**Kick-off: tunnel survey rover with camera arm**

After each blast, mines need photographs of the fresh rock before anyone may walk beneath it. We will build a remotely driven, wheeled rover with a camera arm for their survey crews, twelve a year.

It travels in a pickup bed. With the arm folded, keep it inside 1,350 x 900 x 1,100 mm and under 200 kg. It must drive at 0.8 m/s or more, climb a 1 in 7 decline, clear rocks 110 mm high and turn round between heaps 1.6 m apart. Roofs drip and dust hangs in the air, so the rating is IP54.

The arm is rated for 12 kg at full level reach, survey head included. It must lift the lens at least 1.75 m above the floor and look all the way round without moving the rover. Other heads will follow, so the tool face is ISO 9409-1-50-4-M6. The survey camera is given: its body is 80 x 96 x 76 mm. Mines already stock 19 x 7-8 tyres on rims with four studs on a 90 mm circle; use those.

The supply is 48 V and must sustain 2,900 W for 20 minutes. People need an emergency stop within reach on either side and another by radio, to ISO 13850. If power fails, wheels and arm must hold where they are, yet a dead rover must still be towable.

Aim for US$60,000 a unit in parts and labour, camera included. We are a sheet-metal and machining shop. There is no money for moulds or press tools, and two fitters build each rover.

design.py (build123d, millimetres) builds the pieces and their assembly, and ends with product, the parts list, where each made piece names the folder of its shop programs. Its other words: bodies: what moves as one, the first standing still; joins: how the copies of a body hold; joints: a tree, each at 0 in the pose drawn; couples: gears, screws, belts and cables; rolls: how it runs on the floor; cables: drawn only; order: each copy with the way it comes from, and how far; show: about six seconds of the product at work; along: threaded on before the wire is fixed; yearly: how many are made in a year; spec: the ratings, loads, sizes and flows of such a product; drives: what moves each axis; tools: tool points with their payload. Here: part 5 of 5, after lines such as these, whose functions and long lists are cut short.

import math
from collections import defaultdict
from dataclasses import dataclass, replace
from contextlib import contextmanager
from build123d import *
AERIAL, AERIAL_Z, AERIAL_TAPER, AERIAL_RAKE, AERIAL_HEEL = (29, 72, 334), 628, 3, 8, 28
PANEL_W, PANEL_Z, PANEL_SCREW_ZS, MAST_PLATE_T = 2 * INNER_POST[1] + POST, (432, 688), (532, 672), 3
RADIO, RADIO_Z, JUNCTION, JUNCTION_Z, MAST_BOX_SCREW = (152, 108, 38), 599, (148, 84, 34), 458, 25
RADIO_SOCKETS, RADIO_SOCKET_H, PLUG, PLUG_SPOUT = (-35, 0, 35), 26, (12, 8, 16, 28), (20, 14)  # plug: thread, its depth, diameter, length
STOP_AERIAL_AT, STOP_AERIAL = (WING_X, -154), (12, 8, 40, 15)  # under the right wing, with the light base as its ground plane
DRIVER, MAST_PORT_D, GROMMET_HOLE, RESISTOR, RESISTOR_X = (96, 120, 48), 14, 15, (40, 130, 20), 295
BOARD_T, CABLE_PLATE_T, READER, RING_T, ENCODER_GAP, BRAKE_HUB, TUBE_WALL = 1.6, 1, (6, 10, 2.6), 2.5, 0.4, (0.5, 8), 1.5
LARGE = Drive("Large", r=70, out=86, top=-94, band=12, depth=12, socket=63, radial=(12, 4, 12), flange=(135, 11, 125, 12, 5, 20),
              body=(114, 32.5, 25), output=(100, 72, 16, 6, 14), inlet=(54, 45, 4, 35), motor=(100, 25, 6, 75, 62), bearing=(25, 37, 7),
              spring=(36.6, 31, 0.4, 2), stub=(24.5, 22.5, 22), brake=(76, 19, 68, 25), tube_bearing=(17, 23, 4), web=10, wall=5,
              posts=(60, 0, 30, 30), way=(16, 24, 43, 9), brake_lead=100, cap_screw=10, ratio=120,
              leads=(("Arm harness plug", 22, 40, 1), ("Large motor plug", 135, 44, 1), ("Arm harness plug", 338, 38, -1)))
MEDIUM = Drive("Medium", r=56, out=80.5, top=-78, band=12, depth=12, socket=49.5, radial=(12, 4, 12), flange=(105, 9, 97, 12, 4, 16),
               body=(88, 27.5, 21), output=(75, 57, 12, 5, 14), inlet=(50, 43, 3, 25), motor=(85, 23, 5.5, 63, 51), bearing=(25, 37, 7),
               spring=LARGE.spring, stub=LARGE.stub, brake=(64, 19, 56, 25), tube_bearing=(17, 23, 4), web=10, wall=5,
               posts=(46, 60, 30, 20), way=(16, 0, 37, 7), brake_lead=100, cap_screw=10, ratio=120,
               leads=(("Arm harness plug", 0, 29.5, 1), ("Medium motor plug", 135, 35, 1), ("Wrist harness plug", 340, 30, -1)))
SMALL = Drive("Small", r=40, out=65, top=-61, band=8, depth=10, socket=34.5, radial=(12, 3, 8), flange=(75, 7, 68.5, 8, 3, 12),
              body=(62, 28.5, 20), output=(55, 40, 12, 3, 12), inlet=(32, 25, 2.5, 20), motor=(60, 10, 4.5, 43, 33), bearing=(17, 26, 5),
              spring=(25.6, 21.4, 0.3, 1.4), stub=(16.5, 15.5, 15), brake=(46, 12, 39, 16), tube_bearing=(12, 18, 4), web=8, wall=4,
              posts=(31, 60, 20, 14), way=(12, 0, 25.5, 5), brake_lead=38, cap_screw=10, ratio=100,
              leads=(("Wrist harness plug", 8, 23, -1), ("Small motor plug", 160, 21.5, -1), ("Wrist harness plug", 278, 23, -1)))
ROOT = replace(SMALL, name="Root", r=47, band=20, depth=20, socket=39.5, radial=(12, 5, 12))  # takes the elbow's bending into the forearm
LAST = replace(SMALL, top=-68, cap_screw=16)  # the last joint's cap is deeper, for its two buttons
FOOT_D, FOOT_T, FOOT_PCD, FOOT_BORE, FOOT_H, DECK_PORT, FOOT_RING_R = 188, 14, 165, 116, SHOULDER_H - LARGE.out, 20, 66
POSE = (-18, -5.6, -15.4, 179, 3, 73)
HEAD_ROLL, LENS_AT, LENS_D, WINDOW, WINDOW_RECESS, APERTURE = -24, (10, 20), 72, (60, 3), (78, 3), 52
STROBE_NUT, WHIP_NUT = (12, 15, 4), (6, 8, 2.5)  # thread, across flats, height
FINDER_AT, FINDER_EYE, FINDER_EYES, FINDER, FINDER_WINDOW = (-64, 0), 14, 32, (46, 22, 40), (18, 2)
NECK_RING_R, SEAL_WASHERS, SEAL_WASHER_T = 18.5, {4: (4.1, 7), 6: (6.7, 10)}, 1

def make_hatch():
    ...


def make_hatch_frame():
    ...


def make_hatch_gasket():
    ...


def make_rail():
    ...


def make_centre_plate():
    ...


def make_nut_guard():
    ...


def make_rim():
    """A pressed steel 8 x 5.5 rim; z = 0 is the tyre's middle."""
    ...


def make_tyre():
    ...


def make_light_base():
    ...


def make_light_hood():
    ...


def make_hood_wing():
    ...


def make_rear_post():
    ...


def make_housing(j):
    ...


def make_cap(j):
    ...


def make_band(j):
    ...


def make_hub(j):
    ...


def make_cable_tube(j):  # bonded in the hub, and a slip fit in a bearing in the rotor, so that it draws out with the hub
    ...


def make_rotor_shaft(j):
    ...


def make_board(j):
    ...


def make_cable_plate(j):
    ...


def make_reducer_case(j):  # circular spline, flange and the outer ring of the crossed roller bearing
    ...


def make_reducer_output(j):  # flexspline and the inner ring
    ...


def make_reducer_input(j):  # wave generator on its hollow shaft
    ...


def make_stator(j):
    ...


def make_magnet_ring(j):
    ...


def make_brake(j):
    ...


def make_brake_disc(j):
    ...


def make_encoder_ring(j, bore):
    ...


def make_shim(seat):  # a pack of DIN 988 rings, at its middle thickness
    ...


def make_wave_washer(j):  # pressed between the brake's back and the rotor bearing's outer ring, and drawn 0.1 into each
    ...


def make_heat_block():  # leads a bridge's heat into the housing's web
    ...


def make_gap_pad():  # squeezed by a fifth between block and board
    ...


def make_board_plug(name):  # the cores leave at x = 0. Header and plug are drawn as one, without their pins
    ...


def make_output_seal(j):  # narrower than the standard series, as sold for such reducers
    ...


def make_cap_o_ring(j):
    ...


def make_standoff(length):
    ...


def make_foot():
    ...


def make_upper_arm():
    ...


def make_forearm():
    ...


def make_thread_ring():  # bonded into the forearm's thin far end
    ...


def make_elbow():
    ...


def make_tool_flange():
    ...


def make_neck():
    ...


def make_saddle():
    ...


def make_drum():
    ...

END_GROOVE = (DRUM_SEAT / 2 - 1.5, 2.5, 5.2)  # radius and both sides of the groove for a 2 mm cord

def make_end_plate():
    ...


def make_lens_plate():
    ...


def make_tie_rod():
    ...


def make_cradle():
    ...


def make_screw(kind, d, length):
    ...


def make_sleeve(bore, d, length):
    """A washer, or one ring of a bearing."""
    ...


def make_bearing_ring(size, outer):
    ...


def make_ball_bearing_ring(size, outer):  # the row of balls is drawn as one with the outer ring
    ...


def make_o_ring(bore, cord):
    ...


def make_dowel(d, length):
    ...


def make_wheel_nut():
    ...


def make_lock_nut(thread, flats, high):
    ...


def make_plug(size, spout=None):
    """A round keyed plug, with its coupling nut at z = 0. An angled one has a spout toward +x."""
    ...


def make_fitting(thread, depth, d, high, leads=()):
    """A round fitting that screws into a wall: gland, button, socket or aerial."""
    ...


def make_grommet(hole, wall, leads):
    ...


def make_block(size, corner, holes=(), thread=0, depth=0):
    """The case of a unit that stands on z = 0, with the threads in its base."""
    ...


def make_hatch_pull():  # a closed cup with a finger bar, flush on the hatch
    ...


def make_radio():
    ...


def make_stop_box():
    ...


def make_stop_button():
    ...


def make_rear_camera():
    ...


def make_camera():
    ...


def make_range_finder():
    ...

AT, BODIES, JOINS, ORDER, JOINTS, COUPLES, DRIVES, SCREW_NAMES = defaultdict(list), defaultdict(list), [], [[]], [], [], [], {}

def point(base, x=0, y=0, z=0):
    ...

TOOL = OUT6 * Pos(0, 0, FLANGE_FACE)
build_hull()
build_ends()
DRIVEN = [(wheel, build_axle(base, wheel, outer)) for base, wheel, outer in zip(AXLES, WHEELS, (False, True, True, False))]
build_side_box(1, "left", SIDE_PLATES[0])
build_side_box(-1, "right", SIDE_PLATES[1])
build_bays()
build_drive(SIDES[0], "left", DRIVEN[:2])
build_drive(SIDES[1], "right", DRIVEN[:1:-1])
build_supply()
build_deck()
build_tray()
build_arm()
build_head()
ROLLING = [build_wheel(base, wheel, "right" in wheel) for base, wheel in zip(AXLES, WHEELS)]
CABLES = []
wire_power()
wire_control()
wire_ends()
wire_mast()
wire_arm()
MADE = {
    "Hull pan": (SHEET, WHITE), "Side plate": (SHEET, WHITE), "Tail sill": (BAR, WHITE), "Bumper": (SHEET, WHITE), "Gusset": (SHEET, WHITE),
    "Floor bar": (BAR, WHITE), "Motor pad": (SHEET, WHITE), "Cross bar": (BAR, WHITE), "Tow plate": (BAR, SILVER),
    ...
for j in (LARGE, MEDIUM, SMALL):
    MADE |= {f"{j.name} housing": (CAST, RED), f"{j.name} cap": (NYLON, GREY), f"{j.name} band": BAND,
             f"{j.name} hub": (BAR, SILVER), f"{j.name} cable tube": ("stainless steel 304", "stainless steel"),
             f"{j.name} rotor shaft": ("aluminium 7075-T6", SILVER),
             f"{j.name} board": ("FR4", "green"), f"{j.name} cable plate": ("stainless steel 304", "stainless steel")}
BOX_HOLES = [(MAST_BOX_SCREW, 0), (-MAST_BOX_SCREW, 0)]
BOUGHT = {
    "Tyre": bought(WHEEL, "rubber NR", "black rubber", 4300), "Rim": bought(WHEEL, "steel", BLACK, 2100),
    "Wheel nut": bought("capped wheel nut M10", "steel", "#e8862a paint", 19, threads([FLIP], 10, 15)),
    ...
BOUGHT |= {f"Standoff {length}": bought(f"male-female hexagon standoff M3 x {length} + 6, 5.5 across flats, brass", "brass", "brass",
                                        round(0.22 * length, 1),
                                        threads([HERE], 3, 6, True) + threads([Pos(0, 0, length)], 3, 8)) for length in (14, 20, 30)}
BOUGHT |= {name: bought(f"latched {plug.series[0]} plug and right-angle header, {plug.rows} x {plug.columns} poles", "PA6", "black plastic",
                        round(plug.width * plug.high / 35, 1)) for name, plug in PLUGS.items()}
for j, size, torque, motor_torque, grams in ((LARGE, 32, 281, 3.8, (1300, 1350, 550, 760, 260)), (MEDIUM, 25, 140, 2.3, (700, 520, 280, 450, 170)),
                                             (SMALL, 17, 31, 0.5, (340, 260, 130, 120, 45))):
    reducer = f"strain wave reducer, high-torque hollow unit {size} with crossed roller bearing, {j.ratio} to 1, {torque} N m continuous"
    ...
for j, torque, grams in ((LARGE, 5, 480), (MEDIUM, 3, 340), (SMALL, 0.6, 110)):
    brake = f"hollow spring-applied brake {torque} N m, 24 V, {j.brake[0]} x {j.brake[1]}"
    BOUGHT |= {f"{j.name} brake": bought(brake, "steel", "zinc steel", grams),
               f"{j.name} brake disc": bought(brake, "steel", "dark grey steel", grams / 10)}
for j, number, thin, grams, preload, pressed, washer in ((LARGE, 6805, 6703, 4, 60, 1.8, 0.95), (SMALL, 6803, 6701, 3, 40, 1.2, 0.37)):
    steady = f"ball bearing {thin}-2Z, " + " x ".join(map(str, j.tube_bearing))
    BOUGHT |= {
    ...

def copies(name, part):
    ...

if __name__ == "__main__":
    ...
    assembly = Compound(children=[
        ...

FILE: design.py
        *copies("Panel grommet", make_grommet(MAST_PORT_D, MAST_PLATE_T, [(0, 0, 5)])),  # Panel grommet
        *copies("Radio", make_radio()),  # Radio
        *copies("Angled plug", make_plug(PLUG, PLUG_SPOUT)),  # Angled plug
        *copies("Junction box", make_block(JUNCTION, 6, BOX_HOLES, 5, 10)),  # Junction box
        *copies("Stop box", make_stop_box()),  # Stop box
        *copies("Stop button", make_stop_button()),  # Stop button
        *copies("Light base", make_light_base()),  # Light base
        *copies("Stop aerial", make_fitting(*STOP_AERIAL)),  # Stop aerial
        *copies("Light hood", make_light_hood()),  # Light hood
        *copies("Hood wing", make_hood_wing()),  # Hood wing
        *copies("Hatch frame", make_hatch_frame()),  # Hatch frame
        *copies("Hatch gasket", make_hatch_gasket()),  # Hatch gasket
        *copies("Hatch", make_hatch()),  # Hatch
        *copies("Hatch pull", make_hatch_pull()),  # Hatch pull
        *copies("Rear post", make_rear_post()),  # Rear post
        *copies("Rear camera", make_rear_camera()),  # Rear camera
        *copies("Rail", make_rail()),  # Rail

        *copies("Foot dowel", make_dowel(6, 16)),  # Foot dowel
        *copies("Foot", make_foot()),  # Foot
        *copies("Foot O-ring", make_o_ring(2 * FOOT_RING_R - 2, 2)),  # Foot O-ring
        *copies("Large housing", make_housing(LARGE)),  # Large housing
        *copies("Large stator", make_stator(LARGE)),  # Large stator
        *copies("Large reducer", make_reducer_case(LARGE)),  # Large reducer
        *copies("Large reducer output", make_reducer_output(LARGE)),  # Large reducer output
        *copies("Large wave generator", make_reducer_input(LARGE)),  # Large wave generator
        *copies("Large rotor shaft", make_rotor_shaft(LARGE)),  # Large rotor shaft
        *copies("Large magnet ring", make_magnet_ring(LARGE)),  # Large magnet ring
        *copies("Large rotor bearing inner ring", make_ball_bearing_ring(LARGE.bearing, False)),  # Large rotor bearing inner ring
        *copies("Large rotor bearing outer ring", make_ball_bearing_ring(LARGE.bearing, True)),  # Large rotor bearing outer ring
        *copies("Large output seal", make_output_seal(LARGE)),  # Large output seal
        *copies("Large hub", make_hub(LARGE)),  # Large hub
        *copies("Large hub O-ring", make_o_ring(2 * LARGE.hub_ring - 2, 2)),  # Large hub O-ring
        *copies("Large seam O-ring", make_o_ring(LARGE.seam_ring, LARGE.cord)),  # Large seam O-ring
        *copies("Large cable tube", make_cable_tube(LARGE)),  # Large cable tube
        *copies("Large tube bearing inner ring", make_bearing_ring(LARGE.tube_bearing, False)),  # Large tube bearing inner ring
        *copies("Large tube bearing outer ring", make_bearing_ring(LARGE.tube_bearing, True)),  # Large tube bearing outer ring
        *copies("Large brake", make_brake(LARGE)),  # Large brake
        *copies("Large brake disc", make_brake_disc(LARGE)),  # Large brake disc
        *copies("Large wave washer", make_wave_washer(LARGE)),  # Large wave washer
        *copies("Large motor shim", make_shim(LARGE.stub[2])),  # Large motor shim
        *copies("Large joint shim", make_shim(LARGE.tube - 1)),  # Large joint shim
        *copies("Large motor encoder ring", make_encoder_ring(LARGE, LARGE.stub[2])),  # Large motor encoder ring
        *copies("Standoff 30", make_standoff(30)),  # Standoff 30
        *copies("Large board", make_board(LARGE)),  # Large board
        *copies("Arm harness plug", make_board_plug("Arm harness plug")),  # Arm harness plug
        *copies("Heat block", make_heat_block()),  # Heat block
        *copies("Gap pad", make_gap_pad()),  # Gap pad
        *copies("Large motor plug", make_board_plug("Large motor plug")),  # Large motor plug
        *copies("Encoder reader", make_block(READER, 0.6)),  # Encoder reader
        *copies("Large joint encoder ring", make_encoder_ring(LARGE, LARGE.tube - 1)),  # Large joint encoder ring
        *copies("Standoff 20", make_standoff(20)),  # Standoff 20
        *copies("Large cable plate", make_cable_plate(LARGE)),  # Large cable plate
        *copies("Large cap O-ring", make_cap_o_ring(LARGE)),  # Large cap O-ring
        *copies("Large cap", make_cap(LARGE)),  # Large cap
        *copies("Large band", make_band(LARGE)),  # Large band
        *copies("Upper arm", make_upper_arm()),  # Upper arm
        *copies("Medium housing", make_housing(MEDIUM)),  # Medium housing
        *copies("Medium stator", make_stator(MEDIUM)),  # Medium stator
        *copies("Medium reducer", make_reducer_case(MEDIUM)),  # Medium reducer
        *copies("Medium reducer output", make_reducer_output(MEDIUM)),  # Medium reducer output
        *copies("Medium wave generator", make_reducer_input(MEDIUM)),  # Medium wave generator
        *copies("Medium rotor shaft", make_rotor_shaft(MEDIUM)),  # Medium rotor shaft
        *copies("Medium magnet ring", make_magnet_ring(MEDIUM)),  # Medium magnet ring
        *copies("Medium output seal", make_output_seal(MEDIUM)),  # Medium output seal
        *copies("Medium hub", make_hub(MEDIUM)),  # Medium hub
        *copies("Medium hub O-ring", make_o_ring(2 * MEDIUM.hub_ring - 2, 2)),  # Medium hub O-ring
        *copies("Medium seam O-ring", make_o_ring(MEDIUM.seam_ring, MEDIUM.cord)),  # Medium seam O-ring
        *copies("Medium cable tube", make_cable_tube(MEDIUM)),  # Medium cable tube
        *copies("Medium brake", make_brake(MEDIUM)),  # Medium brake
        *copies("Medium brake disc", make_brake_disc(MEDIUM)),  # Medium brake disc
        *copies("Medium board", make_board(MEDIUM)),  # Medium board
        *copies("Medium motor plug", make_board_plug("Medium motor plug")),  # Medium motor plug
        *copies("Medium cable plate", make_cable_plate(MEDIUM)),  # Medium cable plate
        *copies("Medium cap O-ring", make_cap_o_ring(MEDIUM)),  # Medium cap O-ring
        *copies("Medium cap", make_cap(MEDIUM)),  # Medium cap
        *copies("Medium band", make_band(MEDIUM)),  # Medium band
        *copies("Elbow", make_elbow()),  # Elbow
        *copies("Forearm", make_forearm()),  # Forearm
        *copies("Root band", make_band(ROOT)),  # Root band
        *copies("Thread ring", make_thread_ring()),  # Thread ring
        *copies("Small band", make_band(SMALL)),  # Small band
        *copies("Small housing", make_housing(SMALL)),  # Small housing
        *copies("Small stator", make_stator(SMALL)),  # Small stator
        *copies("Small reducer", make_reducer_case(SMALL)),  # Small reducer
        *copies("Small reducer output", make_reducer_output(SMALL)),  # Small reducer output
        *copies("Small wave generator", make_reducer_input(SMALL)),  # Small wave generator
        *copies("Small rotor shaft", make_rotor_shaft(SMALL)),  # Small rotor shaft
        *copies("Small magnet ring", make_magnet_ring(SMALL)),  # Small magnet ring
        *copies("Small rotor bearing inner ring", make_ball_bearing_ring(SMALL.bearing, False)),  # Small rotor bearing inner ring
        *copies("Small rotor bearing outer ring", make_ball_bearing_ring(SMALL.bearing, True)),  # Small rotor bearing outer ring
        *copies("Small output seal", make_output_seal(SMALL)),  # Small output seal
        *copies("Small hub", make_hub(SMALL)),  # Small hub
        *copies("Small hub O-ring", make_o_ring(2 * SMALL.hub_ring - 2, 2)),  # Small hub O-ring
        *copies("Small seam O-ring", make_o_ring(SMALL.seam_ring, SMALL.cord)),  # Small seam O-ring
        *copies("Small cable tube", make_cable_tube(SMALL)),  # Small cable tube
        *copies("Small tube bearing inner ring", make_bearing_ring(SMALL.tube_bearing, False)),  # Small tube bearing inner ring
        *copies("Small tube bearing outer ring", make_bearing_ring(SMALL.tube_bearing, True)),  # Small tube bearing outer ring
        *copies("Small brake", make_brake(SMALL)),  # Small brake
        *copies("Small brake disc", make_brake_disc(SMALL)),  # Small brake disc
        *copies("Small wave washer", make_wave_washer(SMALL)),  # Small wave washer
        *copies("Small motor shim", make_shim(SMALL.stub[2])),  # Small motor shim
        *copies("Small joint shim", make_shim(SMALL.tube - 1)),  # Small joint shim
        *copies("Small motor encoder ring", make_encoder_ring(SMALL, SMALL.stub[2])),  # Small motor encoder ring
        *copies("Standoff 14", make_standoff(14)),  # Standoff 14
        *copies("Small board", make_board(SMALL)),  # Small board
        *copies("Wrist harness plug", make_board_plug("Wrist harness plug")),  # Wrist harness plug
        *copies("Small motor plug", make_board_plug("Small motor plug")),  # Small motor plug
        *copies("Small joint encoder ring", make_encoder_ring(SMALL, SMALL.tube - 1)),  # Small joint encoder ring
        *copies("Small cable plate", make_cable_plate(SMALL)),  # Small cable plate
        *copies("Small cap O-ring", make_cap_o_ring(SMALL)),  # Small cap O-ring
        *copies("Small cap", make_cap(SMALL)),  # Small cap
        *copies("Last cap", make_cap(LAST)),  # Last cap
        *copies("Cap button", make_fitting(8, 3, 10, 1.5)),  # Cap button
        *copies("Tool flange", make_tool_flange()),  # Tool flange
        *copies("Tool socket", make_fitting(8, 8, 11, 3)),  # Tool socket
        *copies("Tool dowel", make_dowel(6, 12)),  # Tool dowel
        *copies("Neck", make_neck()),  # Neck
        *copies("Neck O-ring", make_o_ring(2 * NECK_RING_R - 2, 2)),  # Neck O-ring
        *copies("Saddle", make_saddle()),  # Saddle
        *copies("Drum", make_drum()),  # Drum
        *copies("Strobe", make_fitting(12, 8, 25, 34)),  # Strobe
        *copies("Strobe nut", make_lock_nut(*STROBE_NUT)),  # Strobe nut
        *copies("Whip aerial", make_fitting(6, 6, 9, 34)),  # Whip aerial
        *copies("Whip aerial nut", make_lock_nut(*WHIP_NUT)),  # Whip aerial nut
        *copies("Cradle", make_cradle()),  # Cradle
        *copies("Camera", make_camera()),  # Camera
        *copies("Back plate", make_end_plate()),  # Back plate
        *copies("Head O-ring", make_o_ring(2 * END_GROOVE[0], 2)),  # Head O-ring
        *copies("Tie rod", make_tie_rod()),  # Tie rod
        *copies("Lens plate", make_lens_plate()),  # Lens plate
        *copies("Window", make_dowel(*WINDOW)),  # Window
        *copies("Finder window", make_dowel(*FINDER_WINDOW)),  # Finder window
        *copies("Sealing washer M4", make_sleeve(*SEAL_WASHERS[4], SEAL_WASHER_T)),  # Sealing washer M4
        *copies("Sealing washer M6", make_sleeve(*SEAL_WASHERS[6], SEAL_WASHER_T)),  # Sealing washer M6
        *copies("Range finder", make_range_finder()),  # Range finder
        *copies("Rim", make_rim()),  # Rim
        *copies("Tyre", make_tyre()),  # Tyre
        *copies("Centre plate", make_centre_plate()),  # Centre plate
        *copies("Wheel nut", make_wheel_nut()),  # Wheel nut
        *copies("Nut guard", make_nut_guard()),  # Nut guard
        *copies("Button screw M10x20", make_screw("Button", 10, 20)),  # Button screw M10x20
        *copies("Button screw M4x20", make_screw("Button", 4, 20)),  # Button screw M4x20
        *copies("Button screw M4x8", make_screw("Button", 4, 8)),  # Button screw M4x8
        *copies("Button screw M5x10", make_screw("Button", 5, 10)),  # Button screw M5x10
        *copies("Button screw M5x12", make_screw("Button", 5, 12)),  # Button screw M5x12
        *copies("Button screw M5x25", make_screw("Button", 5, 25)),  # Button screw M5x25
        *copies("Button screw M6x20", make_screw("Button", 6, 20)),  # Button screw M6x20
        *copies("Cap screw M10x35", make_screw("Cap", 10, 35)),  # Cap screw M10x35
        *copies("Cap screw M2.5x20", make_screw("Cap", 2.5, 20)),  # Cap screw M2.5x20
        *copies("Cap screw M3x12", make_screw("Cap", 3, 12)),  # Cap screw M3x12
        *copies("Cap screw M3x16", make_screw("Cap", 3, 16)),  # Cap screw M3x16
        *copies("Cap screw M3x25", make_screw("Cap", 3, 25)),  # Cap screw M3x25
        *copies("Cap screw M3x8", make_screw("Cap", 3, 8)),  # Cap screw M3x8
        *copies("Cap screw M4x10", make_screw("Cap", 4, 10)),  # Cap screw M4x10
        *copies("Cap screw M4x12", make_screw("Cap", 4, 12)),  # Cap screw M4x12
        *copies("Cap screw M4x14", make_screw("Cap", 4, 14)),  # Cap screw M4x14
        *copies("Cap screw M4x16", make_screw("Cap", 4, 16)),  # Cap screw M4x16
        *copies("Cap screw M4x35", make_screw("Cap", 4, 35)),  # Cap screw M4x35
        *copies("Cap screw M4x50", make_screw("Cap", 4, 50)),  # Cap screw M4x50
        *copies("Cap screw M5x14", make_screw("Cap", 5, 14)),  # Cap screw M5x14
        *copies("Cap screw M5x16", make_screw("Cap", 5, 16)),  # Cap screw M5x16
        *copies("Cap screw M5x20", make_screw("Cap", 5, 20)),  # Cap screw M5x20
        *copies("Cap screw M6x14", make_screw("Cap", 6, 14)),  # Cap screw M6x14
        *copies("Cap screw M6x16", make_screw("Cap", 6, 16)),  # Cap screw M6x16
        *copies("Cap screw M6x25", make_screw("Cap", 6, 25)),  # Cap screw M6x25
        *copies("Cap screw M6x30", make_screw("Cap", 6, 30)),  # Cap screw M6x30
        *copies("Cap screw M8x18", make_screw("Cap", 8, 18)),  # Cap screw M8x18
        *copies("Cap screw M8x22", make_screw("Cap", 8, 22)),  # Cap screw M8x22
        *copies("Cap screw M8x25", make_screw("Cap", 8, 25)),  # Cap screw M8x25
        *copies("Sunk screw M3x10", make_screw("Sunk", 3, 10)),  # Sunk screw M3x10
        *copies("Sunk screw M3x16", make_screw("Sunk", 3, 16)),  # Sunk screw M3x16
        *copies("Sunk screw M3x8", make_screw("Sunk", 3, 8)),  # Sunk screw M3x8
        *copies("Sunk screw M4x12", make_screw("Sunk", 4, 12)),  # Sunk screw M4x12
        *copies("Sunk screw M4x20", make_screw("Sunk", 4, 20)),  # Sunk screw M4x20
        *copies("Sunk screw M4x35", make_screw("Sunk", 4, 35)),  # Sunk screw M4x35
        *copies("Sunk screw M5x12", make_screw("Sunk", 5, 12)),  # Sunk screw M5x12
        *copies("Sunk screw M5x16", make_screw("Sunk", 5, 16)),  # Sunk screw M5x16
        *copies("Sunk screw M6x25", make_screw("Sunk", 6, 25)),  # Sunk screw M6x25
        *copies("Sunk screw M8x20", make_screw("Sunk", 8, 20)),  # Sunk screw M8x20
        *copies("Sunk screw M8x50", make_screw("Sunk", 8, 50)),  # Sunk screw M8x50
        *copies("Tapping screw 4.8x16", make_screw("Tapping", 4.8, 16)),  # Tapping screw 4.8x16
        *copies("Tapping screw 4.8x22", make_screw("Tapping", 4.8, 22)),  # Tapping screw 4.8x22
    ])

product = {
    "name": "Tunnel survey rover with camera arm",
    "yearly": 12,
    "pieces": {**{name: {"folder": name.lower().replace(" ", "_"), "material": material, "finish": finish}
                  for name, (material, finish) in MADE.items()},
               **BOUGHT, **{name: {"bought": size} for name, size in SCREW_NAMES.items()}},
    "bodies": dict(BODIES),
    "joins": JOINS,
    "joints": JOINTS,
    "couples": COUPLES,
    "drives": DRIVES,
    "rolls": {"along": [1, 0, 0], "wheels": ROLLING, "driven_by": "rear left wheel"},
    "tools": [{"on": "Tool flange-1", "at": point(TOOL), "payload_kg": 12}],
    # 48 V, 100 A (200 A peak): battery (its own protection board and fuse; switched on and off by the right tail button) > 100 A main fuse >
    #   two contactors in series > branch fuses, all in 25 mm2. Returns meet on the fuse box's bar.
    # Charging, 30 A at most: tail socket > 2 x 6 mm2 > blocking diode and 30 A fuse in the fuse box > battery. The lead is dead without a charger.
    # 48 V, 30 A (60 A peak), twice: 40 A fuse > 2 x 6 mm2 > wheel driver > hybrid cable with 4 x 4 mm2, brake and encoder cores > gearmotor.
    # 48 V, 30 A (60 A peak), with CAN and both stop lines: 40 A fuse > 2 x 6 mm2 > arm controller > socket in the foot > boards of J1 to J3 in
    #   twice 2.5 mm2 a pole > 12 A slow fuse on J3's board > boards of J4 to J6 in twice 0.75 mm2. A phase takes 17.6 A (28.8 peak) in J1 and J2,
    #   8.8 (13.6) in J3 and 2.9 (6.5) in the wrist. Each board drives its stator, releases its 24 V brake from stop line B by a half-duty
    #   switch, reads each phase's shunt by Kelvin taps and an amplifier, and carries the read heads of both encoder rings. Only J6 uses the
    #   plug for teach buttons and tool sockets. It passes 48 V on to the survey camera, which feeds range finder, beacon and stub aerial.
    #   Two step-down converters on each board give 12 V and 3.3 V. The CAN line ends in 120 ohm in the controller and, by a solder jumper, at J6.
    # Braking energy: with the contactors open, the controller's chopper holds the arm's bus at 56 V. Its resistor under the deck takes 950 W,
    #   against the 407 W of J2 lowering its rated load; a suppressor diode on each board backs it up.
    # 24 V, 10 A: 10 A fuse > 2 x 1.5 mm2 > converter > 2 x 1.5 mm2 > fuse block > 3 A and 2 x 0.5 mm2 each to computer, safety relay and switch
    #   (which feeds radio and driving camera over Ethernet, 18 of its 40 W). The computer takes the rear camera and commands both drivers by CAN.
    # 12 V, 15 A: 10 A fuse > 2 x 1.5 mm2 > converter > 2 x 1.5 mm2 > fuse block > 2 A and 2 x 0.5 mm2 each to cheek lamps and tail lamp, and
    #   7.5 A and 2 x 1 mm2 to the junction box, whose 5 A fuse feeds the seven hood lamps.
    # Stop circuit, 24 V, two channels: both stop buttons and the radio stop (aerial in the hood's right wing) > safety relay > coils of both
    #   contactors, and the stop inputs of both drivers and the arm controller, which passes both channels up the arm as 48 V lines. On each
    #   board line A switches the supply of the gate drivers and of the brake switch's gate; line B is the coil's only supply, and enables the
    #   gate drivers. Either alone cuts torque and closes the brake, without firmware and while the motor generates. The left tail button resets.
    # Brake release for a dead rover: a hand-held 24 V pack with a hold-to-run switch goes on one of two pairs of poles of the tail socket.
    #   Wheels: > terminals on the safety relay > a spare pair in each driver's stop cable. Arm: > arm controller > line B alone, so bus and
    #   bridges stay dead; with the link propped, the button under a joint's cap opens that joint's brake while it is held.
    "cables": CABLES,
    "order": ORDER[0],
    "show": [{"move": {"left drive": 200, "right drive": 200}, "seconds": 1.5},
             {"move": {"J2": 90 - POSE[1], "J3": -95, "J4": -30}, "seconds": 2},
             {"move": {"J1": 160, "J3": -150, "J4": -85}, "seconds": 2.5},
             {"light": True, "seconds": 0.5},
             {"move": {"J1": -90, "J5": 40, "J6": -60}, "seconds": 3.5},
             {"move": {"J1": -162, "J2": 70, "J3": -185, "J4": -140, "J5": -30, "J6": 60}, "seconds": 2},
             {"move": {"J1": 0, "J2": 80, "J3": -95, "J4": -30, "J5": 0, "J6": 0}, "seconds": 1.5},
             {"move": {"J2": 0, "J3": 0, "J4": 0}, "seconds": 1.5}],
    "spec": {"grams": 175000, "size": [1202, 780, AERIAL_Z + AERIAL[2]], "volts": 48, "watts": 2900, "ip": 54,  # mass, supply and IP are estimates
             "mates": [["Tool flange-1", "PCD 50"], ["Wheel hub-1", "PCD 90"]]},
}
